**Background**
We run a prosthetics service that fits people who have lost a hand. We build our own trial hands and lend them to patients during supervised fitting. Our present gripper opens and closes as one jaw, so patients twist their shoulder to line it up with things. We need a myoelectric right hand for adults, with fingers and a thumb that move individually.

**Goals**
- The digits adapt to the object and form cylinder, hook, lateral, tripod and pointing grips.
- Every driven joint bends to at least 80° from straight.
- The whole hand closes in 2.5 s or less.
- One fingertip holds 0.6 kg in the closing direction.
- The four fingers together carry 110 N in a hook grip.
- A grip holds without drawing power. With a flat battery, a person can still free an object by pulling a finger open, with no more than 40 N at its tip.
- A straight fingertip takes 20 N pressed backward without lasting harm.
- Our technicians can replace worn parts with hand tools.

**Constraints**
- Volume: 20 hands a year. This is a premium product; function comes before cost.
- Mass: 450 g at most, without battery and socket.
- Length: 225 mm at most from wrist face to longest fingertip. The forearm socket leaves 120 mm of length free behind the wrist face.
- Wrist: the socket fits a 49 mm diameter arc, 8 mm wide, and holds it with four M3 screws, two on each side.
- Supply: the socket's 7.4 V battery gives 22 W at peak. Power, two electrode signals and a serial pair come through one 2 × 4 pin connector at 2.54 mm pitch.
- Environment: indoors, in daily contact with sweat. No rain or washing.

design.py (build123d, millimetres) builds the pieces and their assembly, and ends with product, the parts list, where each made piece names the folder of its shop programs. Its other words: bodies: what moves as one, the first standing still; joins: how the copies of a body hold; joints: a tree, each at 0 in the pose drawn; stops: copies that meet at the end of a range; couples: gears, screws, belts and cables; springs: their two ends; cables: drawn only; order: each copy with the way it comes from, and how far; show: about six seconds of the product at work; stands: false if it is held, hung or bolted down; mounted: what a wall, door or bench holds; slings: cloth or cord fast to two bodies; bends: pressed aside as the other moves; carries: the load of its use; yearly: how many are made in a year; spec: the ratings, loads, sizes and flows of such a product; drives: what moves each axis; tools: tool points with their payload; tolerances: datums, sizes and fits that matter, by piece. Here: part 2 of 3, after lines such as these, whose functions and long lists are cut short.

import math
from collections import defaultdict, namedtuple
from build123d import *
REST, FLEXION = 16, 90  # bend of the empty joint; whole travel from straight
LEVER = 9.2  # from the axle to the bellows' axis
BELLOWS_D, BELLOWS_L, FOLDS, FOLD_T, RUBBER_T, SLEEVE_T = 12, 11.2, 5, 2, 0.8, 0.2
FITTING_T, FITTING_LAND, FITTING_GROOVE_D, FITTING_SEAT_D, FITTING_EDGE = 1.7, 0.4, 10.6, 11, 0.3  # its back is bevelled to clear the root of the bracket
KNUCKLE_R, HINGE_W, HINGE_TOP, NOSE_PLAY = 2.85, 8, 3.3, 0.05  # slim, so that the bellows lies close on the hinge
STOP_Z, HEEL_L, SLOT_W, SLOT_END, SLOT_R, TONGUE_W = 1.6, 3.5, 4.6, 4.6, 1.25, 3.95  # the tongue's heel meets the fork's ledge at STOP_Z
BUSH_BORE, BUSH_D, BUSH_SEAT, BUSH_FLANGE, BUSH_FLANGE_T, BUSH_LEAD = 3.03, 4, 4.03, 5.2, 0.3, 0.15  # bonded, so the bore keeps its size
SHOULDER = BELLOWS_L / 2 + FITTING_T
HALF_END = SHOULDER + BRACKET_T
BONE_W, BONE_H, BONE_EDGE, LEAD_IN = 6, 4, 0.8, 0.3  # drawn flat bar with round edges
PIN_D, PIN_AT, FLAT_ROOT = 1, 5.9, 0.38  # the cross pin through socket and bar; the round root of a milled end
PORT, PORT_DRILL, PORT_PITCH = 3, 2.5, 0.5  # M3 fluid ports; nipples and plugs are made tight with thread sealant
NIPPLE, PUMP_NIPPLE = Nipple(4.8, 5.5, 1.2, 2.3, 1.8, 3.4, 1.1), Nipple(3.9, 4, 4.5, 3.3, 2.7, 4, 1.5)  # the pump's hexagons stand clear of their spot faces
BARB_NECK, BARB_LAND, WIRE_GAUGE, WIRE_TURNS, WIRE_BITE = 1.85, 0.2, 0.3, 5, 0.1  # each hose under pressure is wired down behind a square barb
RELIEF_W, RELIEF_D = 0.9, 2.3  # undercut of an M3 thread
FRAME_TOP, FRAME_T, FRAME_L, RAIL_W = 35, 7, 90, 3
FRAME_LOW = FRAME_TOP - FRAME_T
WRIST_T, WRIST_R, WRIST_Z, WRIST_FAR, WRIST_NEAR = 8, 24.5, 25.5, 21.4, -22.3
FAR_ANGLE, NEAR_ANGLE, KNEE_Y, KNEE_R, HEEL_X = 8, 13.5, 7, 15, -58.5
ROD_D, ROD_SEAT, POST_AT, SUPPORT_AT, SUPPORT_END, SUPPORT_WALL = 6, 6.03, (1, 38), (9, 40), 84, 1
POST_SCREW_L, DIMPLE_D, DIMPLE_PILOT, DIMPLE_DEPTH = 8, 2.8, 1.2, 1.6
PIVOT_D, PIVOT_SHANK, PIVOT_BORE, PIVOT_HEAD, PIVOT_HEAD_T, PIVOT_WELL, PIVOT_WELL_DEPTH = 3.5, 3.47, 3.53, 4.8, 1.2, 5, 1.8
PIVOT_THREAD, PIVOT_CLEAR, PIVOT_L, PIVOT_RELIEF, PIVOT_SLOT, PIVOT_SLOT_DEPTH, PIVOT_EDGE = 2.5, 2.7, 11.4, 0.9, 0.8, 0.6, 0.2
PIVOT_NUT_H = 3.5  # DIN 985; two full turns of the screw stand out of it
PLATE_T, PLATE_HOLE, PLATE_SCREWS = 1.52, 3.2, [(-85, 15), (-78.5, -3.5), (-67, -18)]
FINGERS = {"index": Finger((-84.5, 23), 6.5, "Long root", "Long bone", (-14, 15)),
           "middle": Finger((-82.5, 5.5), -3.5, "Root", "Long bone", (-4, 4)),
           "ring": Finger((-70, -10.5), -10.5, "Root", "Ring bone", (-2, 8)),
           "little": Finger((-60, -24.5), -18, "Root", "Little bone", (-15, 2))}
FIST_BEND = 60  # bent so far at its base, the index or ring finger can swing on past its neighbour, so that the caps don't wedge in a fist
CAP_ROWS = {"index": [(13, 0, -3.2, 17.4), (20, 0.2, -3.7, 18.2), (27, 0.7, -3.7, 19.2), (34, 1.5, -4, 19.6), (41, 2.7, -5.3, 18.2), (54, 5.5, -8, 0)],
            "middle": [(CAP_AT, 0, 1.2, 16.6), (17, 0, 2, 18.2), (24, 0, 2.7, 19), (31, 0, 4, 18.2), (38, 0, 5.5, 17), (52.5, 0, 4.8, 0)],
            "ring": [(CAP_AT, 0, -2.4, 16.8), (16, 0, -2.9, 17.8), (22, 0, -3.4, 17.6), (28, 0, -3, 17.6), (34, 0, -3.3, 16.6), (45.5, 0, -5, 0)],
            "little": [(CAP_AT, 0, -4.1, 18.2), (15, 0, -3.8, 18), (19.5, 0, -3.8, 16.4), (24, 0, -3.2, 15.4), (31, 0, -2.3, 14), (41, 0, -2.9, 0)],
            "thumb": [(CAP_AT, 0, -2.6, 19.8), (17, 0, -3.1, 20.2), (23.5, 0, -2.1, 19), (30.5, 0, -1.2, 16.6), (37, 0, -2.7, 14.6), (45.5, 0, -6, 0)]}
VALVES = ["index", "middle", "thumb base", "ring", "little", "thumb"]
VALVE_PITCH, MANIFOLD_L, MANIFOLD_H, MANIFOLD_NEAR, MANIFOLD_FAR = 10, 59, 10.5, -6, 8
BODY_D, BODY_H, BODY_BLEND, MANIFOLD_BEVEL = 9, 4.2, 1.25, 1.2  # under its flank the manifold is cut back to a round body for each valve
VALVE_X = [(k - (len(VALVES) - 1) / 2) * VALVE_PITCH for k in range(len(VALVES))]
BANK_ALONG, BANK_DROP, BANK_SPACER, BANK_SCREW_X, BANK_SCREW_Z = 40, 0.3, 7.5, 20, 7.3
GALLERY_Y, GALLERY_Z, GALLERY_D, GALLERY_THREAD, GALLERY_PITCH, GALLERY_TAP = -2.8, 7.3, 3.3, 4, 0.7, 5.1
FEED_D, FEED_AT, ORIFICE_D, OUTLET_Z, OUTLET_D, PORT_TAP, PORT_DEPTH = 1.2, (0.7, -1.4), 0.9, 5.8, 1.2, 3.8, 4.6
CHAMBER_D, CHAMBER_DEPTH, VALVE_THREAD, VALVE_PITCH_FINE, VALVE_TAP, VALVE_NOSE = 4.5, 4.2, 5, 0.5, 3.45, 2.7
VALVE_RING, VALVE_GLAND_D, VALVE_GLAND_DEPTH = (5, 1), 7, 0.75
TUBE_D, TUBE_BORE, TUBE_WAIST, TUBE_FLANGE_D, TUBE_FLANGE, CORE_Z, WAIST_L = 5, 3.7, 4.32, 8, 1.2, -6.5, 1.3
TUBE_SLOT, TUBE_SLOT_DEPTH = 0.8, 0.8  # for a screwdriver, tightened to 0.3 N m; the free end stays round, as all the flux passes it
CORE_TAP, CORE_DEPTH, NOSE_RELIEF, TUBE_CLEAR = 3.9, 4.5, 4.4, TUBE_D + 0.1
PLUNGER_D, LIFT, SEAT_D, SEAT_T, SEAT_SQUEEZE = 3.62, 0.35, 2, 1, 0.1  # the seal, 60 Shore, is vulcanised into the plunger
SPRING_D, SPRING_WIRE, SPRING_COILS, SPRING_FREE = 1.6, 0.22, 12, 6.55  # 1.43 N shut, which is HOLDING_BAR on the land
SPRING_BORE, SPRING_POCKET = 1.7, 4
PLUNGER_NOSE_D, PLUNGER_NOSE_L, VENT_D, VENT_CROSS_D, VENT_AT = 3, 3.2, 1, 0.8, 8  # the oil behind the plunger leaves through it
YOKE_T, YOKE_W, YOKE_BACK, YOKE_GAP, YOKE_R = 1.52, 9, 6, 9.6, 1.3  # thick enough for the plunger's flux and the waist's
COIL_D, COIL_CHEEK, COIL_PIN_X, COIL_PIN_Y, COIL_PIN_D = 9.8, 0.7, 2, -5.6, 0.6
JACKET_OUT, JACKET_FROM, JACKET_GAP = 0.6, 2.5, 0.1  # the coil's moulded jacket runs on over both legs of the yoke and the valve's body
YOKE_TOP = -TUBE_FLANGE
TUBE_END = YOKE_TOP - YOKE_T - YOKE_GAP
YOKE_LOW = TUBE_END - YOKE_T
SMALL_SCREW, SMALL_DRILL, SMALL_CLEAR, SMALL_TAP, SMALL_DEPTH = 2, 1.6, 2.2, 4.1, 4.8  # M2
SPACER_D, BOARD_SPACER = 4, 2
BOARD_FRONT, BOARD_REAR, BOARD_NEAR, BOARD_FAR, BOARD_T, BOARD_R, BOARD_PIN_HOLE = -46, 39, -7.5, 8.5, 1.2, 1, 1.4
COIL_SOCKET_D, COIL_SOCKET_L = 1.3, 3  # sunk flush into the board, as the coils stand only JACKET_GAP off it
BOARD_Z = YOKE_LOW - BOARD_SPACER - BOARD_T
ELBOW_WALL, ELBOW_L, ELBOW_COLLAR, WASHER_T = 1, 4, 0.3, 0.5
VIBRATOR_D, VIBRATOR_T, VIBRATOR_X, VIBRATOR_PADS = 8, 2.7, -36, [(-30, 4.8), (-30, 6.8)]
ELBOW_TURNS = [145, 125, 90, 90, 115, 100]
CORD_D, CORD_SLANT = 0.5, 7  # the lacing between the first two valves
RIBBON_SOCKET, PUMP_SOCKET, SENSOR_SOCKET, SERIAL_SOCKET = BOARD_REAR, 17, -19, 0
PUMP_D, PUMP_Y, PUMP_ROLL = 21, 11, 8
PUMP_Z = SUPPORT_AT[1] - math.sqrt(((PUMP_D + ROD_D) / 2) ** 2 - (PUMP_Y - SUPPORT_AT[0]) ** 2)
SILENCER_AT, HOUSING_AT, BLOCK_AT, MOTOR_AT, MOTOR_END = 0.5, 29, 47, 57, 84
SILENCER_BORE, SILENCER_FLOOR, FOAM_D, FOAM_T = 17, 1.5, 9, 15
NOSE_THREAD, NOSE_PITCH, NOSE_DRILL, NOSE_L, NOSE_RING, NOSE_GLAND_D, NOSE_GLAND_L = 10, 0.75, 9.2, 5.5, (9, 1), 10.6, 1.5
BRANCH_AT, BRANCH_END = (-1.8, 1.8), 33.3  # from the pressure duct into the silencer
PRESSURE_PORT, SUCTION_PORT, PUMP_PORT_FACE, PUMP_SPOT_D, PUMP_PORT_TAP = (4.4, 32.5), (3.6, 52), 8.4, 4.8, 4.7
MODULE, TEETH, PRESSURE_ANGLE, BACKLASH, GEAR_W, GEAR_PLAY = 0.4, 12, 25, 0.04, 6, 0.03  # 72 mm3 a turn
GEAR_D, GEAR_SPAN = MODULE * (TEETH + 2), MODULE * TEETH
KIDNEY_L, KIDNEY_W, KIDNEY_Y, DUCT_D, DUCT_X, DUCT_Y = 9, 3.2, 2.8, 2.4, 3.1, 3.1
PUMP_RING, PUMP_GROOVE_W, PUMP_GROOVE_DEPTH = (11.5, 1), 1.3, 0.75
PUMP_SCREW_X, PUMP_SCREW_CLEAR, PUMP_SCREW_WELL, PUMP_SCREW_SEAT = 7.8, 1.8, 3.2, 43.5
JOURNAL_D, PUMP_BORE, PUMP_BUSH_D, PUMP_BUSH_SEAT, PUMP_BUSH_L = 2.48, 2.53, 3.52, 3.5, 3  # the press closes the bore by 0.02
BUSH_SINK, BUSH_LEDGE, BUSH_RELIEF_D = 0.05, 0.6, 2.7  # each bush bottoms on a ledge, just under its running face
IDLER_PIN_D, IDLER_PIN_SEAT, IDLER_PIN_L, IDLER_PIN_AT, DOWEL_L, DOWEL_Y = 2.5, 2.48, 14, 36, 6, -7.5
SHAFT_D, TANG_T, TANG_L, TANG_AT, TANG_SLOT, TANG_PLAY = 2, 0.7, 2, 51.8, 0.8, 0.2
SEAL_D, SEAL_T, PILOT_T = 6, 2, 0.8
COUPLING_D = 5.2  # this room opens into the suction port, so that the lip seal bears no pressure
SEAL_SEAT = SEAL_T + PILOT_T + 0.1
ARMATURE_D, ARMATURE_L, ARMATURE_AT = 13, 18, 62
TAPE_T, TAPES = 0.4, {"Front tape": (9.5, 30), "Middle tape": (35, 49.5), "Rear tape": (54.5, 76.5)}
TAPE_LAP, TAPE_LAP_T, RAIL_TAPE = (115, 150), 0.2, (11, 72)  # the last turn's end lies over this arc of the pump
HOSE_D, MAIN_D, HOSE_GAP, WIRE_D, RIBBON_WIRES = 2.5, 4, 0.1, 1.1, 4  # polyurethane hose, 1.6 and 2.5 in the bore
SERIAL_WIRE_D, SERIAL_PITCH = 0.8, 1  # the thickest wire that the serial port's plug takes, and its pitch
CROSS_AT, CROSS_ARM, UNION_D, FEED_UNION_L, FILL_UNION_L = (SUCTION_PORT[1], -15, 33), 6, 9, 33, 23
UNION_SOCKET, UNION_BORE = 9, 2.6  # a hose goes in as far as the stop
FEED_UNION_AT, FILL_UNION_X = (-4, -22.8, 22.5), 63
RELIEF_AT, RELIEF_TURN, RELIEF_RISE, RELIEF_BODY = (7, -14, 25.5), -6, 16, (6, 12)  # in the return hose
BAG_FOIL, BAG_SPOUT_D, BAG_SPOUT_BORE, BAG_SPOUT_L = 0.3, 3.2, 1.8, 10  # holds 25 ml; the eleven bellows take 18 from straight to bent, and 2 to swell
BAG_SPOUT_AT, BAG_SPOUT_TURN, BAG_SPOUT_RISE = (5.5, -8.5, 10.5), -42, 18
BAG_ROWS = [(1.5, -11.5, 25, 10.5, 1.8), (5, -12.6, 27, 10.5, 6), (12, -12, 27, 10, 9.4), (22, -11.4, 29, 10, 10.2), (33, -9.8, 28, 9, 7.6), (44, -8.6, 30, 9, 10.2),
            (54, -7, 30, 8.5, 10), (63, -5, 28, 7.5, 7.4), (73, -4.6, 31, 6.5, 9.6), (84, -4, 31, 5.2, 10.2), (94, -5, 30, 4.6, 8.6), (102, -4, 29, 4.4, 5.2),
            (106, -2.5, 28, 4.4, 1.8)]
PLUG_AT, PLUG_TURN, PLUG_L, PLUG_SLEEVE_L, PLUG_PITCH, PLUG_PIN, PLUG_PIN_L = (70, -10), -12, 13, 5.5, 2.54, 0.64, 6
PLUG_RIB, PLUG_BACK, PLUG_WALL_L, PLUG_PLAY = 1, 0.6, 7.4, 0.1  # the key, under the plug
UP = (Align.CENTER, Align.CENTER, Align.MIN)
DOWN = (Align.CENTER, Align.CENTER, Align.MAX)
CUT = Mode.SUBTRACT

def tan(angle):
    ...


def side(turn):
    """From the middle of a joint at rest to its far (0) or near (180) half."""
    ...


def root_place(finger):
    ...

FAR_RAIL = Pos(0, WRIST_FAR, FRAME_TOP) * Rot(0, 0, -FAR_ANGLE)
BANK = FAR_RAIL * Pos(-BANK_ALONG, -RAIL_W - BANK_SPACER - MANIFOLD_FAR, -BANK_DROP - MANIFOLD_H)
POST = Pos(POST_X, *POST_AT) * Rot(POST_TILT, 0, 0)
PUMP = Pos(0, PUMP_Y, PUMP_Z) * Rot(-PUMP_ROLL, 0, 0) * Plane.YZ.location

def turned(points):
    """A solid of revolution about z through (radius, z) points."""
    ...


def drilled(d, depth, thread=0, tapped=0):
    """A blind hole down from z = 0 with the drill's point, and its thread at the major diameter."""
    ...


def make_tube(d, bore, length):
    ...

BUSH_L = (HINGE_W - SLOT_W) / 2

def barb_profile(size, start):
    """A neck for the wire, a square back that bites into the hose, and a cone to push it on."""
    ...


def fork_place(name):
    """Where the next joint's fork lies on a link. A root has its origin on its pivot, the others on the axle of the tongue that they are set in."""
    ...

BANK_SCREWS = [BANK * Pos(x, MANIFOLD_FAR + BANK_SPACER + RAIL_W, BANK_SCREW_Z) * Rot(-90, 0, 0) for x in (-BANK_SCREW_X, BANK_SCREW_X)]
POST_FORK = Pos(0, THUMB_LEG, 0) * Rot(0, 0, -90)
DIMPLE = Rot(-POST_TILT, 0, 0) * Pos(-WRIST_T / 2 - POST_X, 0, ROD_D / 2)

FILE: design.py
def make_pole_tube():
    """Guide and fixed core of a valve in one."""
    with BuildPart() as tube:
        Cylinder(TUBE_FLANGE_D / 2, TUBE_FLANGE, align=DOWN)
        r, thread = TUBE_D / 2, VALVE_THREAD / 2
        add(turned([(0, VALVE_NOSE), (thread - LEAD_IN, VALVE_NOSE), (thread, VALVE_NOSE - LEAD_IN), (thread, RELIEF_W),
                    (NOSE_RELIEF / 2, RELIEF_W), (NOSE_RELIEF / 2, 0), (r, 0), (r, CORE_Z + WAIST_L), (TUBE_WAIST / 2, CORE_Z + WAIST_L), (TUBE_WAIST / 2, CORE_Z), (r, CORE_Z),
                    (r, TUBE_END + BUSH_LEAD), (r - BUSH_LEAD, TUBE_END), (0, TUBE_END)]))
        with Locations((0, 0, TUBE_END)):
            Box(TUBE_D, TUBE_SLOT, TUBE_SLOT_DEPTH, align=UP, mode=CUT)
        with Locations((0, 0, CORE_Z)):
            Cylinder(TUBE_BORE / 2, VALVE_NOSE - CORE_Z, align=UP, mode=CUT)
        with Locations(Pos(0, 0, TUBE_END) * Rot(180, 0, 0)):
            add(drilled(SMALL_DRILL, CORE_DEPTH, SMALL_SCREW, CORE_TAP), mode=CUT)
    return tube.part


PLUNGER_L = CHAMBER_DEPTH + SEAT_SQUEEZE - CORE_Z - LIFT


def make_plunger():
    with BuildPart() as plunger:
        Cylinder(PLUNGER_D / 2, PLUNGER_L - PLUNGER_NOSE_L, align=UP)
        Cylinder(PLUNGER_NOSE_D / 2, PLUNGER_L, align=UP)
        Cylinder(SPRING_BORE / 2, SPRING_POCKET, align=UP, mode=CUT)
        with Locations(Rot(180, 0, 0)):
            add(drilled(VENT_D, VENT_AT + 0.2), mode=CUT)
        with Locations(Pos(0, 0, VENT_AT) * Rot(90, 0, 0)):
            Hole(VENT_CROSS_D / 2)
        with Locations((0, 0, PLUNGER_L)):
            Hole(SEAT_D / 2, SEAT_T)
    return plunger.part


def make_valve_seal():
    return make_tube(SEAT_D, 0, SEAT_T)


def make_valve_spring():
    return make_tube(SPRING_D, SPRING_D - 2 * SPRING_WIRE, SPRING_POCKET + LIFT)


def make_yoke():
    with BuildPart() as yoke:
        with BuildSketch(Plane.YZ), Locations((YOKE_BACK - YOKE_W, (YOKE_TOP + YOKE_LOW) / 2)):
            RectangleRounded(2 * (YOKE_W + YOKE_T), YOKE_GAP + 2 * YOKE_T, YOKE_R + YOKE_T)
            RectangleRounded(2 * YOKE_W, YOKE_GAP, YOKE_R, mode=CUT)
        extrude(amount=YOKE_W / 2, both=True)
        with BuildSketch():
            Circle(YOKE_W / 2)
            Rectangle(YOKE_W, YOKE_W, align=(Align.CENTER, Align.MIN))
        extrude(amount=2 * YOKE_LOW, mode=Mode.INTERSECT)
        Hole(SMALL_CLEAR / 2)
        Hole(TUBE_CLEAR / 2, YOKE_GAP / 2)
    return yoke.part


def make_coil():
    height, low = YOKE_GAP - 0.1, BOARD_Z + BOARD_T + JACKET_GAP - TUBE_END
    with BuildPart() as coil:
        with BuildSketch(Plane.XY.offset(low)):
            with Locations((0, -JACKET_OUT)):
                Circle(COIL_D / 2)
            Circle(YOKE_W / 2 + JACKET_GAP, mode=CUT)
            split(bisect_by=Plane.XZ.offset(JACKET_FROM))
        extrude(amount=BODY_H - JACKET_GAP - TUBE_END - low)
        with Locations((0, COIL_PIN_Y + 0.2, low)):
            Box(2 * COIL_PIN_X + 1.4, 1.6, 2 * COIL_CHEEK, align=UP)
        Cylinder(COIL_D / 2 - 0.2, height, align=UP)
        with Locations((0, 0, 0), (0, 0, height - COIL_CHEEK)):
            Cylinder(COIL_D / 2 - 0.1, COIL_CHEEK, align=UP)
        with Locations([(x, COIL_PIN_Y, low) for x in (-COIL_PIN_X, COIL_PIN_X)]):
            Cylinder(COIL_PIN_D / 2, JACKET_GAP + COIL_SOCKET_L - 0.3, align=DOWN)
        Cylinder(TUBE_CLEAR / 2, height, align=UP, mode=CUT)
    return coil.part


def make_bank_spacer():
    return make_tube(SPACER_D, SMALL_CLEAR, BANK_SPACER)


def make_board_spacer():
    return make_tube(SPACER_D, SMALL_CLEAR, BOARD_SPACER)


def make_bank_lacing():
    """One turn of cord round manifold and rail, slanted to pass the screw's head; it keeps the finger hoses down."""
    off, rail, top = 0.65 * CORD_D, MANIFOLD_FAR + BANK_SPACER + RAIL_W, MANIFOLD_H + BANK_DROP
    corners = [(MANIFOLD_NEAR - off, BODY_H - off), (-2 * BODY_BLEND, -off), (MANIFOLD_FAR + off, -off), (rail + off, top - FRAME_T - off), (rail + off, top + TAPE_T + off),
               (rail - RAIL_W - TAPE_T, top + TAPE_T + off), (MANIFOLD_NEAR + MANIFOLD_BEVEL - off / 2, MANIFOLD_H + off), (MANIFOLD_NEAR - off, MANIFOLD_H - MANIFOLD_BEVEL + off / 2)]
    with BuildPart() as lacing:
        with BuildLine() as way_round:
            FilletPolyline([(-y * tan(CORD_SLANT), y, z) for y, z in corners], radius=CORD_D, close=True)
        with BuildSketch(way_round.wire() ^ 0):
            Circle(CORD_D / 2)
        sweep(path=way_round.wire())
    return lacing.part


def make_control_board():
    with BuildPart() as board:
        with BuildSketch():
            with Locations(((BOARD_FRONT + BOARD_REAR) / 2, (BOARD_NEAR + BOARD_FAR) / 2)):
                RectangleRounded(BOARD_REAR - BOARD_FRONT, BOARD_FAR - BOARD_NEAR, BOARD_R)
            with Locations((VALVE_X[0], 0), (VALVE_X[-1], 0)):
                Circle(SMALL_CLEAR / 2, mode=CUT)
            with Locations([(x, COIL_PIN_Y) for x in VALVE_X]), GridLocations(2 * COIL_PIN_X, 0, 2, 1):
                Circle(BOARD_PIN_HOLE / 2, mode=CUT)
        extrude(amount=BOARD_T)
    return board.part


def spout_place(stud):
    """Where an elbow's barb begins, with z along it."""
    return Pos(stud / 2 + ELBOW_WALL + ELBOW_COLLAR, 0, ELBOW_L / 2) * Rot(0, 90, 0)


def make_elbow(stud=PORT, size=NIPPLE):
    """Swivel elbow: a hollow screw along z, the barb along x."""
    reach, bore = spout_place(stud).position.X, size.neck / 2 - 0.35
    with BuildPart() as elbow:
        Cylinder(stud / 2 + ELBOW_WALL, ELBOW_L, align=UP)
        chamfer(elbow.edges().sort_by(Axis.Z)[-1], LEAD_IN)
        Cylinder(stud / 2, stud + WASHER_T, align=DOWN)
        with Locations(spout_place(stud)):
            add(turned([(0, -reach), (size.barb / 2, -reach), (size.barb / 2, 0), *barb_profile(size, 0), (0, size.length)]))
            add(turned([(0, -reach), (bore, -reach), (bore, size.length), (0, size.length)]), mode=CUT)
        with Locations((0, 0, ELBOW_L / 2 + bore + 0.1)):
            Hole(bore + 0.15, ELBOW_L + stud)
        with Locations((0, 0, ELBOW_L)):
            Box(0.6, 2 * stud, 0.4, align=DOWN, mode=CUT)
    return elbow.part


def make_relief_valve():
    """In-line valve, shut below RELIEF_BAR; the oil goes toward +z, and a union nut clamps each hose on its barb."""
    r, stop = (size / 2 for size in RELIEF_BODY)
    end = stop + PUMP_NIPPLE.length
    half = [(0.9, end), *reversed(barb_profile(PUMP_NIPPLE, stop)), (MAIN_D / 2, stop), (MAIN_D / 2, end), (r - LEAD_IN, end), (r, end - LEAD_IN), (r, stop - 1),
            (r - LEAD_IN, stop - 1), (r - LEAD_IN, stop - 2), (r, stop - 2)]
    return turned([*half, *[(r, -z) for r, z in reversed(half)]])


def make_sealing_washer(stud):
    return make_tube(stud + 2 * ELBOW_WALL, stud + 0.1, WASHER_T)


# ---------------------------------------------------------------- pump

def gear_pocket():
    with BuildSketch() as pocket:
        with Locations((0, 0), (0, GEAR_SPAN)):
            Circle(GEAR_D / 2 + GEAR_PLAY)
        with Locations((0, KIDNEY_Y)):
            SlotOverall(KIDNEY_L, KIDNEY_W)
    return pocket.sketch


def pump_port(spot):
    return Pos(-PUMP_PORT_FACE, *spot) * Rot(0, -90, 0)


def port_cut(depth):
    with BuildPart() as port:
        add(drilled(PORT_DRILL, depth, PORT, PUMP_PORT_TAP))
        Cylinder(PUMP_SPOT_D / 2, PUMP_D / 4, align=UP)
    return port.part


POCKET_FLOOR = BLOCK_AT - GEAR_W - GEAR_PLAY
PRESSURE_DEPTH, SUCTION_DEPTH = PUMP_PORT_FACE - DUCT_X + 0.3, PUMP_PORT_FACE + DUCT_X
PRESSURE_DUCT, SUCTION_DUCT = BLOCK_AT - PRESSURE_PORT[1] + 0.5, SUCTION_PORT[1] - BLOCK_AT + 0.5
JOURNAL_DEPTH, IDLER_SEAT_DEPTH = BLOCK_AT - IDLER_PIN_AT + 0.6, IDLER_PIN_AT + IDLER_PIN_L - BLOCK_AT + 0.6
BUSH_DEPTH, DOWEL_DEPTH = BUSH_SINK + PUMP_BUSH_L, DOWEL_L / 2 + 0.6
COUPLING_DEPTH = MOTOR_AT - BLOCK_AT - BUSH_DEPTH - BUSH_LEDGE
GEAR_AT, NOSE_AT = POCKET_FLOOR + GEAR_PLAY / 2, HOUSING_AT - NOSE_L
GEAR_END = TANG_AT + TANG_L - TANG_PLAY - GEAR_AT


def make_gear_housing():
    """The idler's pin and a dowel line it up with the port block. One cutter finishes the joint face and the chamber's floor, and both gears are ground
    to the depth as measured, less GEAR_PLAY within 0.01."""
    nose, gland = NOSE_THREAD / 2, NOSE_RING[0] / 2
    with BuildPart() as housing:
        add(turned([(0, NOSE_AT), (gland, NOSE_AT), (nose, NOSE_AT + nose - gland), (nose, HOUSING_AT - NOSE_GLAND_L), (gland, HOUSING_AT - NOSE_GLAND_L),
                    (gland, HOUSING_AT), (PUMP_D / 2, HOUSING_AT), (PUMP_D / 2, BLOCK_AT), (0, BLOCK_AT)]))
        with BuildSketch(Plane.XY.offset(POCKET_FLOOR)):
            add(gear_pocket())
        extrude(amount=2 * GEAR_W, mode=CUT)
        with Locations((0, 0, POCKET_FLOOR)):
            Cylinder(PUMP_BUSH_SEAT / 2, BUSH_DEPTH, align=DOWN, mode=CUT)
            add(drilled(BUSH_RELIEF_D, BUSH_DEPTH + BUSH_LEDGE), mode=CUT)
        for x, y, d, depth in ((0, GEAR_SPAN, IDLER_PIN_SEAT, JOURNAL_DEPTH), (0, DOWEL_Y, IDLER_PIN_SEAT, DOWEL_DEPTH), (-DUCT_X, DUCT_Y, DUCT_D, PRESSURE_DUCT)):
            with Locations((x, y, BLOCK_AT)):
                add(drilled(d, depth), mode=CUT)
        with Locations(Pos(*BRANCH_AT, NOSE_AT) * Rot(180, 0, 0)):
            add(drilled(DUCT_D, BRANCH_END - NOSE_AT), mode=CUT)
        with Locations([(x, 0, PUMP_SCREW_SEAT) for x in (-PUMP_SCREW_X, PUMP_SCREW_X)]):
            Hole(PUMP_SCREW_CLEAR / 2)
            Cylinder(PUMP_SCREW_WELL / 2, PUMP_SCREW_SEAT, align=DOWN, mode=CUT)
        with Locations(pump_port(PRESSURE_PORT)):
            add(port_cut(PRESSURE_DEPTH), mode=CUT)
    return housing.part


def make_port_block():
    with BuildPart() as block:
        with Locations((0, 0, BLOCK_AT)):
            Cylinder(PUMP_D / 2, MOTOR_AT - BLOCK_AT, align=UP)
        with Locations((0, 0, MOTOR_AT)):
            CounterBoreHole(BUSH_RELIEF_D / 2, SEAL_D / 2, SEAL_SEAT)
            Cylinder(COUPLING_D / 2, COUPLING_DEPTH, align=DOWN, mode=CUT)
        with Locations((0, 0, BLOCK_AT)):
            Cylinder(PUMP_BUSH_SEAT / 2, BUSH_DEPTH, align=UP, mode=CUT)
        with BuildSketch(Plane.XY.offset(BLOCK_AT)), Locations((0, GEAR_SPAN / 2)):
            Circle((sum(PUMP_RING) + PUMP_GROOVE_W) / 2)
            Circle((sum(PUMP_RING) - PUMP_GROOVE_W) / 2, mode=CUT)
        extrude(amount=PUMP_GROOVE_DEPTH, mode=CUT)
        for x, y, d, depth in ((0, GEAR_SPAN, PUMP_BORE, IDLER_SEAT_DEPTH), (0, DOWEL_Y, PUMP_BORE, DOWEL_DEPTH), (DUCT_X, DUCT_Y, DUCT_D, SUCTION_DUCT)):
            with Locations(Pos(x, y, BLOCK_AT) * Rot(180, 0, 0)):
                add(drilled(d, depth), mode=CUT)
        with Locations([(x, 0, MOTOR_AT) for x in (-PUMP_SCREW_X, PUMP_SCREW_X)]):
            Hole(PUMP_SCREW_CLEAR / 2)
        with Locations(pump_port(SUCTION_PORT)):
            add(port_cut(SUCTION_DEPTH), mode=CUT)
    return block.part


def make_pump_bush():
    """Pressed in down to its ledge. It runs in oil on a hard, ground journal, with 1.5 MPa at the relief pressure and 0.8 m/s."""
    with BuildPart() as bush:
        add(make_tube(PUMP_BUSH_D, PUMP_BORE, PUMP_BUSH_L))
        chamfer(bush.edges().filter_by(GeomType.CIRCLE).sort_by(SortBy.RADIUS)[-2:].sort_by(Axis.Z)[-1], BUSH_LEAD)
    return bush.part


def gear():
    """Involute spur gear with a gap on +x."""
    pitch = GEAR_SPAN / 2
    base, root = pitch * math.cos(math.radians(PRESSURE_ANGLE)), pitch - 1.25 * MODULE

    def flank(radius, way):
        roll = math.acos(min(base / radius, 1))
        half = math.pi / 2 / TEETH - BACKLASH / 2 / pitch + tan(PRESSURE_ANGLE) - math.radians(PRESSURE_ANGLE) - math.tan(roll) + roll
        return radius * math.cos(half), way * radius * math.sin(half)

    radii = [base + (GEAR_D / 2 - base) * k / 4 for k in range(5)]
    with BuildSketch() as tooth:
        with BuildLine():
            for way in (-1, 1):
                Spline(*[flank(radius, way) for radius in radii])
                Polyline(flank(base, way), (0, 0))
            RadiusArc(flank(GEAR_D / 2, 1), flank(GEAR_D / 2, -1), GEAR_D / 2)
        make_face()
    with BuildPart() as wheel:
        with BuildSketch():
            Circle(root)
            with PolarLocations(0, TEETH, start_angle=180 / TEETH):
                add(tooth.sketch)
        extrude(amount=GEAR_W)
    return wheel.part


def make_drive_gear():
    """It runs on journals of its own; the motor's tang floats in the slot, so the motor's bearings needn't be in line with them."""
    with BuildPart() as wheel:
        with Locations((0, 0, -PUMP_BUSH_L)):
            Cylinder(JOURNAL_D / 2, PUMP_BUSH_L + GEAR_END, align=UP)
        chamfer(wheel.edges().filter_by(GeomType.CIRCLE), BUSH_LEAD)
        add(gear())
        with Locations((0, 0, GEAR_END)):
            Box(GEAR_D, TANG_SLOT, TANG_L, align=DOWN, mode=CUT)
    return wheel.part


def make_idler_gear():
    with BuildPart() as wheel:
        add(gear())
        Hole(PUMP_BORE / 2)
    return wheel.part


SILENCER_L = HOUSING_AT - SILENCER_AT


def make_silencer():
    """An oil-filled side branch of the pressure duct; the closed-cell nitrile foam in it takes up the gears' ripple and the jolt of a finger that gives way."""
    r, gland, nose, room = PUMP_D / 2, NOSE_GLAND_D / 2, NOSE_THREAD / 2, SILENCER_BORE / 2
    return turned([(0, 0), (r - LEAD_IN, 0), (r, LEAD_IN), (r, SILENCER_L), (gland + BUSH_LEAD, SILENCER_L), (gland, SILENCER_L - BUSH_LEAD), (gland, SILENCER_L - NOSE_GLAND_L),
                   (nose, SILENCER_L - NOSE_GLAND_L), (nose, SILENCER_L - NOSE_L), (room, SILENCER_L - NOSE_L), (room, SILENCER_FLOOR), (0, SILENCER_FLOOR)])


def make_damping_foam():
    return make_tube(FOAM_D, 0, FOAM_T)


MOTOR_TAGS = [(-8.5, 0, MOTOR_END + 2.5), (1, 8.5, MOTOR_END + 2.5)]


def make_motor_case():
    with BuildPart() as case:
        with Locations((0, 0, MOTOR_AT)):
            Cylinder(PUMP_D / 2, MOTOR_END - MOTOR_AT - 2, align=UP)
            Cylinder(PUMP_D / 2 - 0.4, MOTOR_END - MOTOR_AT, align=UP)
            Cylinder(3.5, MOTOR_END - MOTOR_AT + 1.5, align=UP)
            Cylinder(SEAL_D / 2 - 0.01, PILOT_T, align=DOWN)
            Cylinder((SHAFT_D + GEAR_PLAY) / 2, 2 * (MOTOR_END - MOTOR_AT), mode=CUT)
            with GridLocations(2 * PUMP_SCREW_X, 0, 2, 1):
                Cylinder(0.8, 3.5, align=UP, mode=CUT)
        with Locations((0, 0, ARMATURE_AT - 0.05)):
            Cylinder(ARMATURE_D / 2 + 0.3, ARMATURE_L + 0.1, align=UP, mode=CUT)
        with Locations(MOTOR_TAGS):
            Box(1.6, 0.4, 2.5, align=DOWN)
    return case.part


def make_motor_rotor():
    with BuildPart() as rotor:
        with Locations((0, 0, TANG_AT)):
            Cylinder(SHAFT_D / 2, MOTOR_END - TANG_AT, align=UP)
            with GridLocations(0, TANG_T + SHAFT_D, 1, 2):
                Box(SHAFT_D, SHAFT_D, TANG_L, align=UP, mode=CUT)
        with Locations((0, 0, ARMATURE_AT)):
            Cylinder(ARMATURE_D / 2, ARMATURE_L, align=UP)
    return rotor.part


def make_tape(name):
    start, end = TAPES[name]
    with BuildPart() as tape:
        with BuildSketch(Plane.YZ.offset(start)), Locations((PUMP_Y, PUMP_Z)):
            Circle(PUMP_D / 2 + TAPE_T + TAPE_LAP_T)
            Polygon((0, 0), *[(PUMP_D * math.cos(math.radians(angle)), PUMP_D * math.sin(math.radians(angle))) for angle in TAPE_LAP], align=None, mode=Mode.INTERSECT)
        extrude(amount=end - start)
        for grow, mode in ((TAPE_T, Mode.ADD), (0, CUT)):
            with BuildSketch(Plane.YZ.offset(start)):
                for centre, d in (((PUMP_Y, PUMP_Z), PUMP_D), (SUPPORT_AT, ROD_D)):
                    with Locations(centre):
                        Circle(d / 2 + grow)
                make_hull()
            extrude(amount=end - start, mode=mode)
    return tape.part


# ---------------------------------------------------------------- bought fittings and fasteners

def make_union(length):
    r = UNION_D / 2
    half = [(UNION_BORE / 2, UNION_SOCKET), (MAIN_D / 2, UNION_SOCKET), (MAIN_D / 2, 0), (r - 0.6, 0), (r - 0.6, 1), (r - 1.3, 1), (r - 1.3, 1.8), (r - 0.3, 1.8), (r - 0.3, 2.6), (r, 2.6), (r, 0.38 * length), (r - 0.9, 0.42 * length)]
    return turned([*half, *[(radius, length - z) for radius, z in reversed(half)]])


def make_fill_plug():
    with BuildPart() as plug:
        Cylinder(MAIN_D / 2 + 0.01, UNION_SOCKET, align=DOWN)
        Cylinder(MAIN_D / 2 + 0.8, 4, align=UP)
    return plug.part

def make_cross_piece():
    with BuildPart() as cross:
        Sphere(3.4)
        with Locations(Rot(90, 0, 0), Rot(0, 90, 0)):
            Cylinder(1.6, 2 * CROSS_ARM)
        with Locations(Rot(90, 0, 0), Rot(0, 90, 0)):
            Hole(0.9)
    return cross.part


BAG_SPOUT = Pos(*BAG_SPOUT_AT) * Rot(0, 0, BAG_SPOUT_TURN) * Rot(0, 90 - BAG_SPOUT_RISE, 0)


def bag_body(foil=0):
    """The bag's skin, or the room inside it."""
    first, last = BAG_ROWS[0][0], BAG_ROWS[-1][0]
    with BuildPart() as body:
        for x, near, far, z, thick in BAG_ROWS:
            with BuildSketch(Plane.YZ.offset(x + 3 * foil * (first + last - 2 * x) / (last - first))), Locations(((near + far) / 2, z)):
                Ellipse((far - near) / 2 - 3 * foil, thick / 2 - foil)
        loft()
    return body.part


def make_reservoir():
    """Foil bag with welded ends; it lies slack under the pump, so the pump draws at room pressure. Its spout is at the wrist."""
    with BuildPart() as bag:
        add(bag_body())
        with Locations(BAG_SPOUT):
            Cylinder(BAG_SPOUT_D / 2, BAG_SPOUT_L, align=UP)
            Cylinder(BAG_SPOUT_BORE / 2, BAG_SPOUT_L, align=UP, mode=CUT)
        add(bag_body(BAG_FOIL), mode=CUT)
    return bag.part


PLUG_W, PLUG_H = RIBBON_WIRES * PLUG_PITCH, 2 * PLUG_PITCH + PLUG_BACK


def make_ribbon_plug():
    """Keyed: its two ribs straddle the header's wall. Shifted, a rib meets the wall before the pins touch; turned over, its thick back does."""
    with BuildPart() as plug:
        with BuildSketch(Plane.YZ), Locations((0, PLUG_PITCH)), GridLocations(PLUG_PITCH, PLUG_PITCH, RIBBON_WIRES, 2):
            Circle(0.8 * WIRE_D)
        extrude(amount=PLUG_SLEEVE_L)
        with BuildSketch(Plane.YZ.offset(PLUG_SLEEVE_L)):
            Rectangle(PLUG_W, PLUG_H, align=(Align.CENTER, Align.MIN))
            with GridLocations(PLUG_W - PLUG_RIB, 0, 2, 1):
                Rectangle(PLUG_RIB, PLUG_RIB, align=(Align.CENTER, Align.MAX))
        extrude(amount=PLUG_L - PLUG_SLEEVE_L)
        with BuildSketch(Plane.YZ.offset(PLUG_L)), Locations((0, PLUG_PITCH)), GridLocations(PLUG_PITCH, PLUG_PITCH, RIBBON_WIRES, 2):
            Rectangle(PLUG_PIN - 0.03, PLUG_PIN - 0.03)
        extrude(amount=-PLUG_PIN_L, mode=CUT)
    return plug.part


def make_socket_header():
    with BuildPart() as header:
        with Locations((0, 0, -PLUG_RIB)):
            Box(3, PLUG_W + 1, PLUG_H + PLUG_RIB, align=(Align.MIN, Align.CENTER, Align.MIN))
            Box(PLUG_WALL_L, PLUG_W - 2 * (PLUG_RIB + PLUG_PLAY), PLUG_RIB - PLUG_PLAY, align=(Align.MAX, Align.CENTER, Align.MIN))
        with BuildSketch(Plane.YZ), Locations((0, PLUG_PITCH)), GridLocations(PLUG_PITCH, PLUG_PITCH, RIBBON_WIRES, 2):
            Rectangle(PLUG_PIN, PLUG_PIN)
        extrude(amount=PLUG_PIN_L, both=True)
    return header.part


def make_screw(d, length, head, height, key, dome=False):
    """Headed screw with a hexagon socket; the shank points down."""
    with BuildPart() as screw:
        Cylinder(head / 2, height, align=UP)
        top = screw.edges().sort_by(Axis.Z)[-1]
        fillet(top, 0.8 * height if dome else 0.1 * height)
        Cylinder(d / 2, length, align=DOWN)
        with BuildSketch(Plane.XY.offset(height)):
            RegularPolygon(key / 2, 6, major_radius=False)
        extrude(amount=-0.55 * height, mode=CUT)
    return screw.part


CONE_POINT = 1.1  # ISO 4027


def make_set_screw(length, point=0.35):
    with BuildPart() as screw:
        Cylinder(PORT / 2, length, align=DOWN)
        chamfer(screw.edges().sort_by(Axis.Z)[0], point)
        with BuildSketch():
            RegularPolygon(0.75, 6, major_radius=False)
        extrude(amount=-2, mode=CUT)
    return screw.part


def make_pivot_nut():
    with BuildPart() as nut:
        with BuildSketch():
            RegularPolygon(2.5, 6, major_radius=False)
        extrude(amount=2)
        Cylinder(2.3, PIVOT_NUT_H, align=UP)
        Hole(PIVOT_THREAD / 2)
    return nut.part


def make_dowel(d, length):
    with BuildPart() as dowel:
        Cylinder(d / 2, length, align=UP)
        chamfer(dowel.edges().filter_by(GeomType.CIRCLE), 0.1 * d)
    return dowel.part


def make_o_ring(bore, cord):
    with BuildPart() as ring:
        Torus((bore + cord) / 2, cord / 2)
    return ring.part


# ---------------------------------------------------------------- where each copy lies, and how it gets there

# Screws without a lock nut go in with thread locker.
places, bodies = defaultdict(list), defaultdict(list, palm=[])
joins, joints, drives, slings, stops, springs, bends, tools, order = [], [], [], [], [], [], [], [], []
X, Y, Z = Vector(1, 0, 0), Vector(0, 1, 0), Vector(0, 0, 1)
WORLD = Location()
Hinge = namedtuple("Hinge", "steps near far link")
hinges, hose_bindings = {}, []


def put(piece, place, body="palm"):
    places[piece].append(place)
    bodies[body].append(f"{piece}-{len(places[piece])}")
    return bodies[body][-1]


def point(frame, *spot):
    return [round(v, 3) for v in (frame * Pos(*spot)).position]


def heading(frame, way):
    return [round(v, 5) for v in ((frame * Pos(way)).position - frame.position).normalized()]


def step(copies, frame=None, way=Z, travel=20):
    copies = [copies] if isinstance(copies, str) else copies
    return {"put": copies, "from": heading(frame, way), "travel": travel} if frame else {"put": copies}


def group(name, *steps):
    order.append({"group": name, "steps": list(steps)})
    return "@" + name


def bind(barb_start, body="palm", piece="Hose binding"):
    """The wire round a hose, on the neck of a barb."""
    hose_bindings.append(put(piece, barb_start * Pos(0, 0, (BARB_NECK - WIRE_TURNS * WIRE_GAUGE) / 2), body))


def set_in(bar, half, place, body):
    """A bar in the socket of a hinge half: bonded with epoxy, and pinned through both. Gives the pin's step."""
    pin = put("Cross pin", place * Pos(PIN_AT, HINGE_W / 2, 0) * Rot(90, 0, 0), body)
    joins.extend([[bar, half, "glue"], [pin, half, "press"], [pin, bar, "press"]])
    return step(pin, place, Y, 10)


def add_hinge(name, near, before, on, piece, moves, last=False):
    """One joint module, whose fork lies at near on the link before, and the next link in its tongue. The last bellows of a line is plugged."""
    mid = near * side(180).inverse()
    far = mid * side(0)
    halves = [(near, on), (far, moves)]
    fork, tongue, link = put("Hinge fork", near, on), put("Hinge tongue", far, moves), put(piece, far, moves)
    axle = put("Axle", far * Rot(90, 0, 0), moves)
    bushes = {way: put("Bush", near * Rot(-90 * way, 0, 0) * Pos(0, 0, SLOT_W / 2), on) for way in (1, -1)}
    seats = [(half * Pos(SHOULDER, 0, -LEVER) * Rot(0, -90, 0), body) for half, body in halves]
    fittings = [put("End fitting", seat, body) for seat, body in seats]
    bindings = [put("Binding", seat * Pos(0, 0, FITTING_LAND + SLEEVE_T), body) for seat, body in seats]
    ports = []
    for port, (half, body) in zip(("Nipple", "Port plug" if last else "Nipple"), halves):
        place = half * Pos(HALF_END, 0, -LEVER) * Rot(0, 90, 0)
        ports.append({"put": [put(port, place, body)], "path": [[NIPPLE.thread * v for v in heading(half, X)], [10 * v for v in heading(half, -Z)]]})
        if port == "Nipple":
            bind(place * Pos(0, 0, NIPPLE.collar), body)
    bellows, sleeve, band = (put(piece, mid, on) for piece in ("Bellows", "Sleeve", "Return band"))
    ties = put("Fold ties", mid, moves)
    joins.extend([[axle, tongue, "press"], [ties, axle, "tie"], [band, sleeve, "sew"], *[[bush, fork, "glue"] for bush in bushes.values()],
                  *[[bellows, fitting, "glue"] for fitting in fittings], *[[binding, sleeve, "tie"] for binding in bindings]])
    slings.extend([piece, on, moves] for piece in (sleeve, ties, band))
    # The joint turns on its axle; the piece that flexes is its motor, the bellows that lies on the knuckle
    joints.append({"name": name, "type": "hinge", "on": on, "moves": moves, "at": point(mid, 0, 0, 0), "axis": heading(mid, -Y),
                   "range": [-REST, FLEXION - REST], "flexes": bellows})
    stops.append({"joint": name, "at": -REST, "between": [tongue, fork]})
    # 112 mm2 on the 9.2 mm lever, less 0.08 N m for band, rubber and sleeve at a grip's 60 degrees (0.12 fully bent): 0.54 N m at 6 bar, and 0.69 at 7.5.
    drives.append({"joint": name, "by": [bellows, fittings[1]], "rated": 0.54, "peak": 0.69, "speed": 57, "brake": True})
    inward = [{"put": [bush], "path": [[(BUSH_L + 0.1) * v for v in heading(near, -way * Y)], [10 * v for v in heading(near, -X)]]} for way, bush in bushes.items()]
    # The near nipple comes with its actuator, and is tightened in the slot. Where two nipples face each other closely, their hose goes on before it slides home.
    actuator = group(f"{name} actuator", step(bellows), step(fittings[0], near, X), step(fittings[1], far, X),
                     {"put": [sleeve], "in_place": "tied"}, {"put": bindings, "in_place": "wound"}, ports[0])
    hinge = group(f"{name} hinge", step(fork), *inward, step(tongue, far, X), step(axle, near, Y))
    steps = [step(hinge, near, -X), set_in(before, fork, near, on), step(link, far, X), set_in(link, tongue, far, moves), step(actuator, near, -Z), ports[1],
             {"put": [ties], "in_place": "threaded"}, {"put": [band], "in_place": "opened"}]  # the band is sewn shut round the finger, and then to the sleeve
    hinges[name] = Hinge(steps, near, far, link)
    return hinges[name]


def add_tip(digit, hinge, body):
    cap, steps = put(f"{digit.capitalize()} cap", hinge.far, body), []
    if digit == "thumb":
        sensor = put("Force sensor", hinge.far, body)
        joins.append([sensor, hinge.link, "glue"])
        steps.append(step(sensor, hinge.far))
    joins.append([cap, hinge.link, "glue"])
    x, y, z, size = CAP_ROWS[digit][-2]
    tools.append({"on": cap, "at": point(hinge.far, x + 4, y, z), "payload_kg": 0.6})
    return [*steps, step(cap, hinge.far, X, 30)]


frame, pad = put("Palm frame", WORLD), put("Knuckle pad", WORLD)
joins.append([pad, frame, "glue"])
main = [step(frame), step(pad, WORLD, -X)]

for digit, finger in FINGERS.items():
    link, root_body, near_body, far_body = root_place(finger), f"{digit} root", f"{digit} proximal", f"{digit} distal"
    root = put(finger.root, link, root_body)
    joints.append({"name": f"{digit} spread", "type": "hinge", "on": "palm", "moves": root_body, "at": point(link, 0, 0, 0), "axis": [0, 0, -1],
                   "range": list(finger.spread), "holds_by": [pad, root], **({"after": {f"{digit} base": FIST_BEND}} if digit in ("index", "ring") else {})})
    stops.extend({"joint": f"{digit} spread", "at": end, "between": [root, frame]} for end in finger.spread)
    base = add_hinge(f"{digit} base", link * fork_place(finger.root), root, root_body, finger.bone, near_body)
    middle = add_hinge(f"{digit} middle", base.far * fork_place(finger.bone), base.link, near_body, "Stem", far_body, last=True)
    whole = group(digit, step(root), *base.steps, *middle.steps, *add_tip(digit, middle, far_body))
    bends.extend([pad, piece] for piece in bodies[root_body] if piece.startswith((finger.root, "Hinge fork", "Return band")))
    main.append(step(whole, WORLD, -Z, 45))

PLATE_LOW = FRAME_LOW - PLATE_T
main += [step(put("Knuckle plate", Pos(0, 0, PLATE_LOW)), WORLD, -Z),
         step([put("Plate screw", Pos(*spot, PLATE_LOW) * Rot(180, 0, 0)) for spot in PLATE_SCREWS], WORLD, -Z),
         step([put("Pivot screw", Pos(*finger.pivot, FRAME_TOP - PIVOT_WELL_DEPTH)) for finger in FINGERS.values()], WORLD),
         step([put("Pivot nut", Pos(*finger.pivot, PLATE_LOW) * Rot(180, 0, 0)) for finger in FINGERS.values()], WORLD, -Z)]

manifold = put("Manifold", BANK)
board = put("Control board", BANK * Pos(0, 0, BOARD_Z))
bank, board_screws, coil_sockets = [step(manifold)], [], []
for line, x in zip(VALVES, VALVE_X):
    valve, name = BANK * Pos(x, 0, 0), f"{line} valve"
    tube, yoke, coil = put("Pole tube", valve), put("Yoke", valve), put("Coil", valve * Pos(0, 0, TUBE_END))
    ring, spring = put("Valve O-ring", valve * Pos(0, 0, VALVE_GLAND_DEPTH / 2)), put("Valve spring", valve * Pos(0, 0, CORE_Z))
    plunger = put("Plunger", valve * Pos(0, 0, CORE_Z + LIFT), name)
    seal = put("Valve seal", valve * Pos(0, 0, CHAMBER_DEPTH + SEAT_SQUEEZE - SEAT_T), name)
    sockets = [put("Coil socket", valve * Pos(way * COIL_PIN_X, COIL_PIN_Y, BOARD_Z + BOARD_T - COIL_SOCKET_L)) for way in (1, -1)]
    coil_sockets.extend(sockets)
    joins.extend([[seal, plunger, "overmould"], *[[socket, board, "solder"] for socket in sockets], *[[coil, socket, "press"] for socket in sockets]])
    joints.append({"name": name, "type": "slide", "on": "palm", "moves": name, "at": point(valve, 0, 0, 0), "axis": [0, 0, -1], "range": [0, LIFT]})
    stops.extend([{"joint": name, "at": 0, "between": [seal, manifold]}, {"joint": name, "at": LIFT, "between": [plunger, tube]}])
    springs.append({"copy": spring, "from": ["palm", point(valve, 0, 0, CORE_Z)], "to": [name, point(valve, 0, 0, CORE_Z + LIFT + SPRING_POCKET)]})
    # At 6.6 V and 40 K warm the coil's 490 turns give 230 ampere-turns: 1.9 N shut and 2.8 N where the seal leaves its seat, against 1.5 N of spring.
    # So it opens against the pump's full pressure, even with the finger's line empty.
    drives.append({"joint": name, "by": [coil, plunger], "rated": 1.9, "peak": 2.8, "speed": 35})
    tipped = group(f"{name} plunger", step(plunger), step(seal, valve))
    cartridge = group(f"{name} cartridge", step(tube), step(ring, valve), step(spring, valve), step(tipped, valve))
    solenoid = group(f"{name} solenoid", step(yoke), step(coil, valve, -Y))
    bank.insert(1, step(cartridge, valve, -Z))
    bank.append(step(solenoid, valve, -Z))
    if x in (VALVE_X[0], VALVE_X[-1]):
        bank.append(step(put("Board spacer", valve * Pos(0, 0, YOKE_LOW - BOARD_SPACER)), valve, -Z))
        board_screws.append(put("Board screw", valve * Pos(0, 0, BOARD_Z) * Rot(180, 0, 0)))
    else:
        bank.append(step(put("Yoke screw", valve * Pos(0, 0, YOKE_LOW) * Rot(180, 0, 0)), valve, -Z))

OUTLETS = {line: BANK * Pos(x, MANIFOLD_FAR + WASHER_T, OUTLET_Z) * Rot(-90, 0, 0) * Rot(0, 0, turn) for line, x, turn in zip(VALVES, VALVE_X, ELBOW_TURNS)}
INLET = BANK * Pos(-MANIFOLD_L / 2 - WASHER_T, GALLERY_Y, GALLERY_Z) * Rot(150, 0, 0) * Rot(0, -90, 0)
RETURN = BANK * Pos(MANIFOLD_L / 2 + WASHER_T, GALLERY_Y, GALLERY_Z) * Rot(-40, 0, 0) * Rot(0, 90, 0)
vibrator = put("Vibration motor", BANK * Pos(VIBRATOR_X, 0, BOARD_Z + BOARD_T))
joins.append([vibrator, board, "glue"])
for piece, washer, binding, stud, place in [*[("Outlet elbow", "Outlet washer", "Hose binding", PORT, outlet) for outlet in OUTLETS.values()],
                                            *[("Inlet elbow", "Gallery washer", "Main hose binding", GALLERY_THREAD, port) for port in (INLET, RETURN)]]:
    elbow = put(piece, place)
    bind(place * spout_place(stud), piece=binding)
    bank.append(step(group(f"{elbow} sealed", step(elbow), step(put(washer, place * Pos(0, 0, -WASHER_T)), place, -Z)), place))
bank += [step(group("board", step(board), step(coil_sockets, BANK), step(vibrator, BANK)), BANK, -Z), step(board_screws, BANK, -Z)]
rail_tape = put("Rail tape", FAR_RAIL)
joins.append([rail_tape, frame, "glue"])
main += [step(rail_tape, WORLD), step([put("Bank spacer", screw * Pos(0, 0, -RAIL_W - BANK_SPACER)) for screw in BANK_SCREWS], BANK, -Y, 10),
         step(group("valve bank", *bank), WORLD, -Z, 30), step([put("Bank screw", screw) for screw in BANK_SCREWS], BANK, Y)]
lacing = put("Bank lacing", BANK * Pos(VALVE_X[0] + VALVE_PITCH / 2 - JACKET_FROM * tan(CORD_SLANT), 0, 0))
joins.append([lacing, manifold, "tie"])
main.append({"put": [lacing], "in_place": "tied"})

post = put("Thumb post", POST)
base = add_hinge("thumb base", POST * POST_FORK, post, "palm", "Thumb link", "thumb link", last=True)
middle = add_hinge("thumb middle", base.far * fork_place("Thumb link"), base.link, "thumb link", "Thumb bone", "thumb proximal")
end = add_hinge("thumb end", middle.far * fork_place("Thumb bone"), middle.link, "thumb proximal", "Stem", "thumb distal", last=True)
thumb = group("thumb", step(post), *base.steps, *middle.steps, *end.steps, *add_tip("thumb", end, "thumb distal"))
support = put("Support tube", Pos(-WRIST_T, *SUPPORT_AT) * Rot(0, 90, 0))
main += [step(thumb, WORLD, -X, 14), step(put("Post set screw", POST * DIMPLE * Pos(0, 0, POST_SCREW_L + (PORT - DIMPLE_D) / 2 - CONE_POINT)), WORLD),
         step(support, WORLD, X), step(put("Tube set screw", Pos(-WRIST_T / 2, *SUPPORT_AT) * Pos(0, 0, ROD_D / 2 + 4)), WORLD)]

motor, rotor = put("Motor case", PUMP), put("Motor rotor", PUMP, "pump shaft")
block, housing, silencer = put("Port block", PUMP), put("Gear housing", PUMP), put("Silencer", PUMP * Pos(0, 0, SILENCER_AT))
foam = put("Damping foam", PUMP * Pos(0, 0, SILENCER_AT + SILENCER_FLOOR))
shaft_seal = put("Shaft seal", PUMP * Pos(0, 0, MOTOR_AT - SEAL_SEAT))
drive_gear = put("Drive gear", PUMP * Pos(0, 0, GEAR_AT), "pump shaft")
idler_gear = put("Idler gear", PUMP * Pos(0, GEAR_SPAN, GEAR_AT) * Rot(0, 0, 180 / TEETH), "pump idler")
idler_pin = put("Idler pin", PUMP * Pos(0, GEAR_SPAN, IDLER_PIN_AT))
dowel = put("Pump dowel", PUMP * Pos(0, DOWEL_Y, BLOCK_AT - DOWEL_L / 2))
front_bush, rear_bush = put("Pump bush", PUMP * Pos(0, 0, POCKET_FLOOR - BUSH_SINK) * Rot(180, 0, 0)), put("Pump bush", PUMP * Pos(0, 0, BLOCK_AT + BUSH_SINK))
# The silencer screws on by hand and is locked by the tape; it comes off to reach the pump's screws.
joins.extend([*[[piece, block, "press"] for piece in (shaft_seal, rear_bush)], *[[piece, housing, "press"] for piece in (idler_pin, dowel, front_bush)], [foam, silencer, "glue"]])
# Turning forward, the teeth close on the side of the pressure duct.
joints += [{"name": "pump", "type": "hinge", "on": "palm", "moves": "pump shaft", "at": point(PUMP, 0, 0, BLOCK_AT), "axis": [-1, 0, 0]},
           {"name": "pump idler", "type": "hinge", "on": "palm", "moves": "pump idler", "at": point(PUMP, 0, GEAR_SPAN, BLOCK_AT), "axis": [-1, 0, 0]}]
# The motor has 1.2 ohm and 7 mN m/A, its bridge and leads 0.2 ohm. Each bar takes 1.15 mN m, and 0.7 more in the bearings at a friction of 0.1; seal and oil drag 0.7.
# So 6 bar take 11.8 mN m: 1.8 A and 6,600 rpm, or 480 ml/min less 130 of slip (190 at the most play). 7.5 bar take 14.6, and the relief valve's 8 take 15.5.
# The bridge limits the current to 2.45 A, which gives 16.5 mN m. Closing freely, the pump gives 615 ml/min at 8,500 rpm.
drives.append({"joint": "pump", "by": [motor, rotor], "rated": 0.012, "peak": 0.0165, "speed": 39600})
pump = group("pump", step([motor, rotor]), step(group("port block", step(block), step(rear_bush, PUMP, -Z), step(shaft_seal, PUMP)), PUMP, -Z, 30), step(drive_gear, PUMP, -Z),
             step(put("Pump O-ring", PUMP * Pos(0, GEAR_SPAN / 2, BLOCK_AT + PUMP_GROOVE_DEPTH / 2)), PUMP, -Z),
             step(group("gear housing", step(housing), step([front_bush, idler_pin, dowel], PUMP), step(idler_gear, PUMP)), PUMP, -Z),
             step([put("Pump screw", PUMP * Pos(x, 0, PUMP_SCREW_SEAT) * Rot(180, 0, 0)) for x in (-PUMP_SCREW_X, PUMP_SCREW_X)], PUMP, -Z, 35),
             step(put("Silencer O-ring", PUMP * Pos(0, 0, HOUSING_AT - NOSE_GLAND_L / 2)), PUMP, -Z),
             step(group("silencer", step(silencer), step(foam, PUMP, Z, 30)), PUMP, -Z),
             step([put("Pump nipple", PUMP * pump_port(spot)) for spot in (PRESSURE_PORT, SUCTION_PORT)], PUMP, -X))
main.append(step(pump, WORLD, X, 90))
for name, held in zip(TAPES, (silencer, housing, motor)):
    tape = put(name, WORLD)
    joins.extend([[tape, held, "glue"], [tape, support, "glue"]])
    main.append({"put": [tape], "in_place": "wound"})

FEED_UNION = Pos(*FEED_UNION_AT) * Rot(0, 0, NEAR_ANGLE - 2) * Rot(0, -90, 0)
RELIEF = Pos(*RELIEF_AT) * Rot(0, 0, RELIEF_TURN) * Rot(0, 90 - RELIEF_RISE, 0)
FILL_UNION = Pos(FILL_UNION_X, *CROSS_AT[1:]) * Rot(0, 90, 0)
PLUG = Pos(*PLUG_AT, PLUG_RIB) * Rot(0, 0, PLUG_TURN)
fill_union, fill_plug = put("Fill union", FILL_UNION), put("Fill plug", FILL_UNION * Pos(0, 0, FILL_UNION_L))
plug, header = put("Ribbon plug", PLUG), put("Socket header", PLUG * Pos(PLUG_L, 0, 0))
joins.extend([[fill_plug, fill_union, "press"], [header, plug, "press"]])  # held by the union's claws and by the contacts' springs
# Unions, relief valve, cross, reservoir and plug hang on their hoses and wires; in use the forearm socket holds them.
main += [step(put("Feed union", FEED_UNION), WORLD, -Y), step(put("Cross piece", Pos(*CROSS_AT)), WORLD, -Y), step(fill_union, WORLD, -Y), step(fill_plug, WORLD, X),
         step(put("Relief valve", RELIEF), WORLD, -Y), step(put("Reservoir", WORLD), WORLD, -Z), step(plug, WORLD, -Y), step(header, PLUG, X)]
bind(PUMP * pump_port(PRESSURE_PORT) * Pos(0, 0, PUMP_NIPPLE.collar), piece="Main hose binding")
order += [*main, {"put": hose_bindings, "in_place": "wound"}]


# ---------------------------------------------------------------- hoses and leads

def via(frame, spot, way=None, body="palm"):
    return [body, point(frame, *spot), *([heading(frame, Vector(way))] if way else [])]


def hose(d, finish, *through):
    return {"d": d, "finish": finish, "through": [spot if isinstance(spot, list) else via(WORLD, spot) for spot in through]}


def barb(half, body, way):
    """The mouth of a joint's nipple; way is 1 for a hose that leaves it and -1 for one that arrives."""
    return via(half, (HALF_END + NIPPLE.collar + HOSE_GAP, 0, -LEVER), (way, 0, 0), body)


def spout(elbow, stud=PORT, way=1):
    return via(elbow * spout_place(stud), (0, 0, HOSE_GAP), (0, 0, way))


def under_board(line, ahead=0):
    x = VALVE_X[VALVES.index(line)] - ahead
    return [via(BANK, (x, 11.2, -13.5), (0, 0, -1)), via(BANK, (x, 2.5, -22.9), (0, -1, 0))]


BLACK, CLEAR, WHITE = "black plastic", "clear", "white plastic"
FINGER_WAYS = {"index": [(-83, 24, 19.8)],
               "middle": [(-67, 22.5, 18.5), (-76, 18, 17.5), (-83, 8.5, 19.3)],
               "ring": [*under_board("ring"), (-45, -7, 4.5), (-59, -11, 14), (-70, -10.8, 19.5)],
               "little": [*under_board("little", ahead=6), (-27, -9, 4), (-30, -20, 7), (-42, -27, 10), (-52, -25, 15.5), (-59, -24.4, 19.5)]}
THUMB_LOOP = [(21, -6, -22.5), (24, -12, -15), (30, -8.5, -7), (32.3, 1, -4.5), (31.5, 9.5, -1), (30.3, 11.5, 8)]  # slack for the thumb's swing, round the bank's rear end
cables = [hose(HOSE_D, BLACK, spout(OUTLETS[digit]), *way, barb(hinges[f"{digit} base"].near, f"{digit} root", -1)) for digit, way in FINGER_WAYS.items()]
cables += [hose(HOSE_D, BLACK, barb(hinges[first].far, body, 1), barb(hinges[second].near, body, -1))
           for first, second, body in [*[(f"{digit} base", f"{digit} middle", f"{digit} proximal") for digit in FINGERS], ("thumb middle", "thumb end", "thumb proximal")]]
cables += [hose(HOSE_D, BLACK, spout(OUTLETS["thumb base"]), *under_board("thumb base"), via(BANK, (-4, -5, -22.7)), via(BANK, (-1, -12, -12)), via(BANK, (4, -11.5, 4)),
                via(BANK, (6, -5.5, MANIFOLD_H + 1.8)), barb(base.near, "palm", -1)),
           hose(HOSE_D, BLACK, spout(OUTLETS["thumb"]), *under_board("thumb", ahead=4), *[via(BANK, spot) for spot in THUMB_LOOP], (-14.5, 16, 46), barb(middle.near, "thumb link", -1))]

NIPPLE_MOUTH, RELIEF_MOUTH = (0, 0, PUMP_NIPPLE.collar + HOSE_GAP), RELIEF_BODY[1] / 2 + HOSE_GAP
CROSS = Pos(*CROSS_AT)
cables += [hose(MAIN_D, CLEAR, via(PUMP * pump_port(PRESSURE_PORT), NIPPLE_MOUTH, Z), (28, -14, 29), (15, -20.5, 24.5), via(FEED_UNION, (0, 0, 0), Z),
                via(FEED_UNION, (0, 0, UNION_SOCKET), Z)),
           hose(MAIN_D, BLACK, via(FEED_UNION, (0, 0, FEED_UNION_L - UNION_SOCKET), Z), via(FEED_UNION, (0, 0, FEED_UNION_L), Z),
                (-51, -32.5, 19.5), (-62, -28, 13), (-69, -16, 11), (-73, -2, 16), spout(INLET, GALLERY_THREAD, -1)),
           hose(MAIN_D, CLEAR, via(PUMP * pump_port(SUCTION_PORT), NIPPLE_MOUTH, Z), via(CROSS, (0, 3.4, 0), -Y)),
           hose(MAIN_D, CLEAR, via(CROSS, (3.4, 0, 0), X), via(FILL_UNION, (0, 0, UNION_SOCKET), Z)),
           hose(MAIN_D, CLEAR, via(CROSS, (0, -3.4, 0), -Y), (47, -25.5, 31.2), (36, -25.5, 24.8), (23, -21.2, 18.2), via(BAG_SPOUT, (0, 0, BAG_SPOUT_L - PUMP_NIPPLE.length), -Z)),
           hose(MAIN_D, CLEAR, spout(RETURN, GALLERY_THREAD), (-8, -9, 22.5), via(RELIEF, (0, 0, -RELIEF_MOUTH), Z)),
           hose(MAIN_D, CLEAR, via(RELIEF, (0, 0, RELIEF_MOUTH), Z), (32, -15.5, 32), via(CROSS, (-3.4, 0, 0), X))]

# Supply: 7.4 V, 3 A peak from the socket's battery and switch, on two wires each way of the ribbon, into J1 (3 A a contact).
# Two more wires bring the electrodes' signals to J1, and the last two reach the serial port J4; each of these four has 10k in series on the board.
# The plug is keyed, and both its rows run plus, signal, signal, minus: on the wrong row it still gets its supply the right way round.
# Behind the 3 A fuse F1: the pump motor on its pair of leads and the bridge Q11, Q12, Q21, Q22, which is chopped at 2.45 A in the shunt R7.
# The shunt is also the pressure gauge, set on each hand against the relief valve. The controller stops the pump at 7.5 bar or after 3 s; fuse and thermal cut-out back it.
# It notes the current at which it shuts each line. To tighten a grip it first runs the pump against the shut valves, 0.15 s, to a quarter over that current,
# and only then opens the line, so the gallery is never under the finger's pressure. An empty line opens before the pump starts; each line shuts before it stops.
# Six coils on Q1 to Q6, plugged into the board, pull in one after another with 0.62 A for 10 ms, while the slowed pump draws 1.7 A at most, and are then pulsed
# at a quarter, 0.04 A each from the supply; the vibration motor, 0.04 A, is on Q7 and its two leads. With the logic that is 2.8 A at most.
# 3.3 V, 50 mA from U4: controller U1, radio U5, and the force sensor on its lead and plug J3. Without power every valve shuts.
UNDER = BOARD_Z - 1.2
RIBBON_STARTS = [*[[via(BANK, (RIBBON_SOCKET, 0.5 + 1.5 * (k - 2.5), UNDER), X)] for k in range(6)],
                 *[[via(BANK, (SERIAL_SOCKET + SERIAL_PITCH * (k - 1), BOARD_FAR, UNDER), Y), via(BANK, (8, 15.7 - 1.2 * k, UNDER - 1), X), via(BANK, (32, 15.7 - 1.2 * k, UNDER - 3), X),
                    (2.5 - k, 6, 2.5)] for k in (1, 0)]]
PLUG_ORDER = [0, 4, 5, 2, 1, 6, 7, 3]  # wires 0 and 1 are plus, 2 and 3 minus, 4 and 5 the electrodes', 6 and 7 the serial port's TX and RX
for n, wire in enumerate(PLUG_ORDER):
    row, across = n // RIBBON_WIRES, n % RIBBON_WIRES - (RIBBON_WIRES - 1) / 2
    way = [(12, -7, 2.5), (30, -8.5, 2), (52, -9, 3)] if row else [(11, -11, 1.5), (23, -14.5, 0.7), (38, -9.5, 0.7), (54, -8.5, 0.8)]
    cables.append(hose(WIRE_D if wire < 6 else SERIAL_WIRE_D, WHITE, *RIBBON_STARTS[wire], *[(x, y + across * WIRE_D * 1.1, z) for x, y, z in way],
                       via(PLUG, (0, across * PLUG_PITCH, (row + 0.5) * PLUG_PITCH), X)))
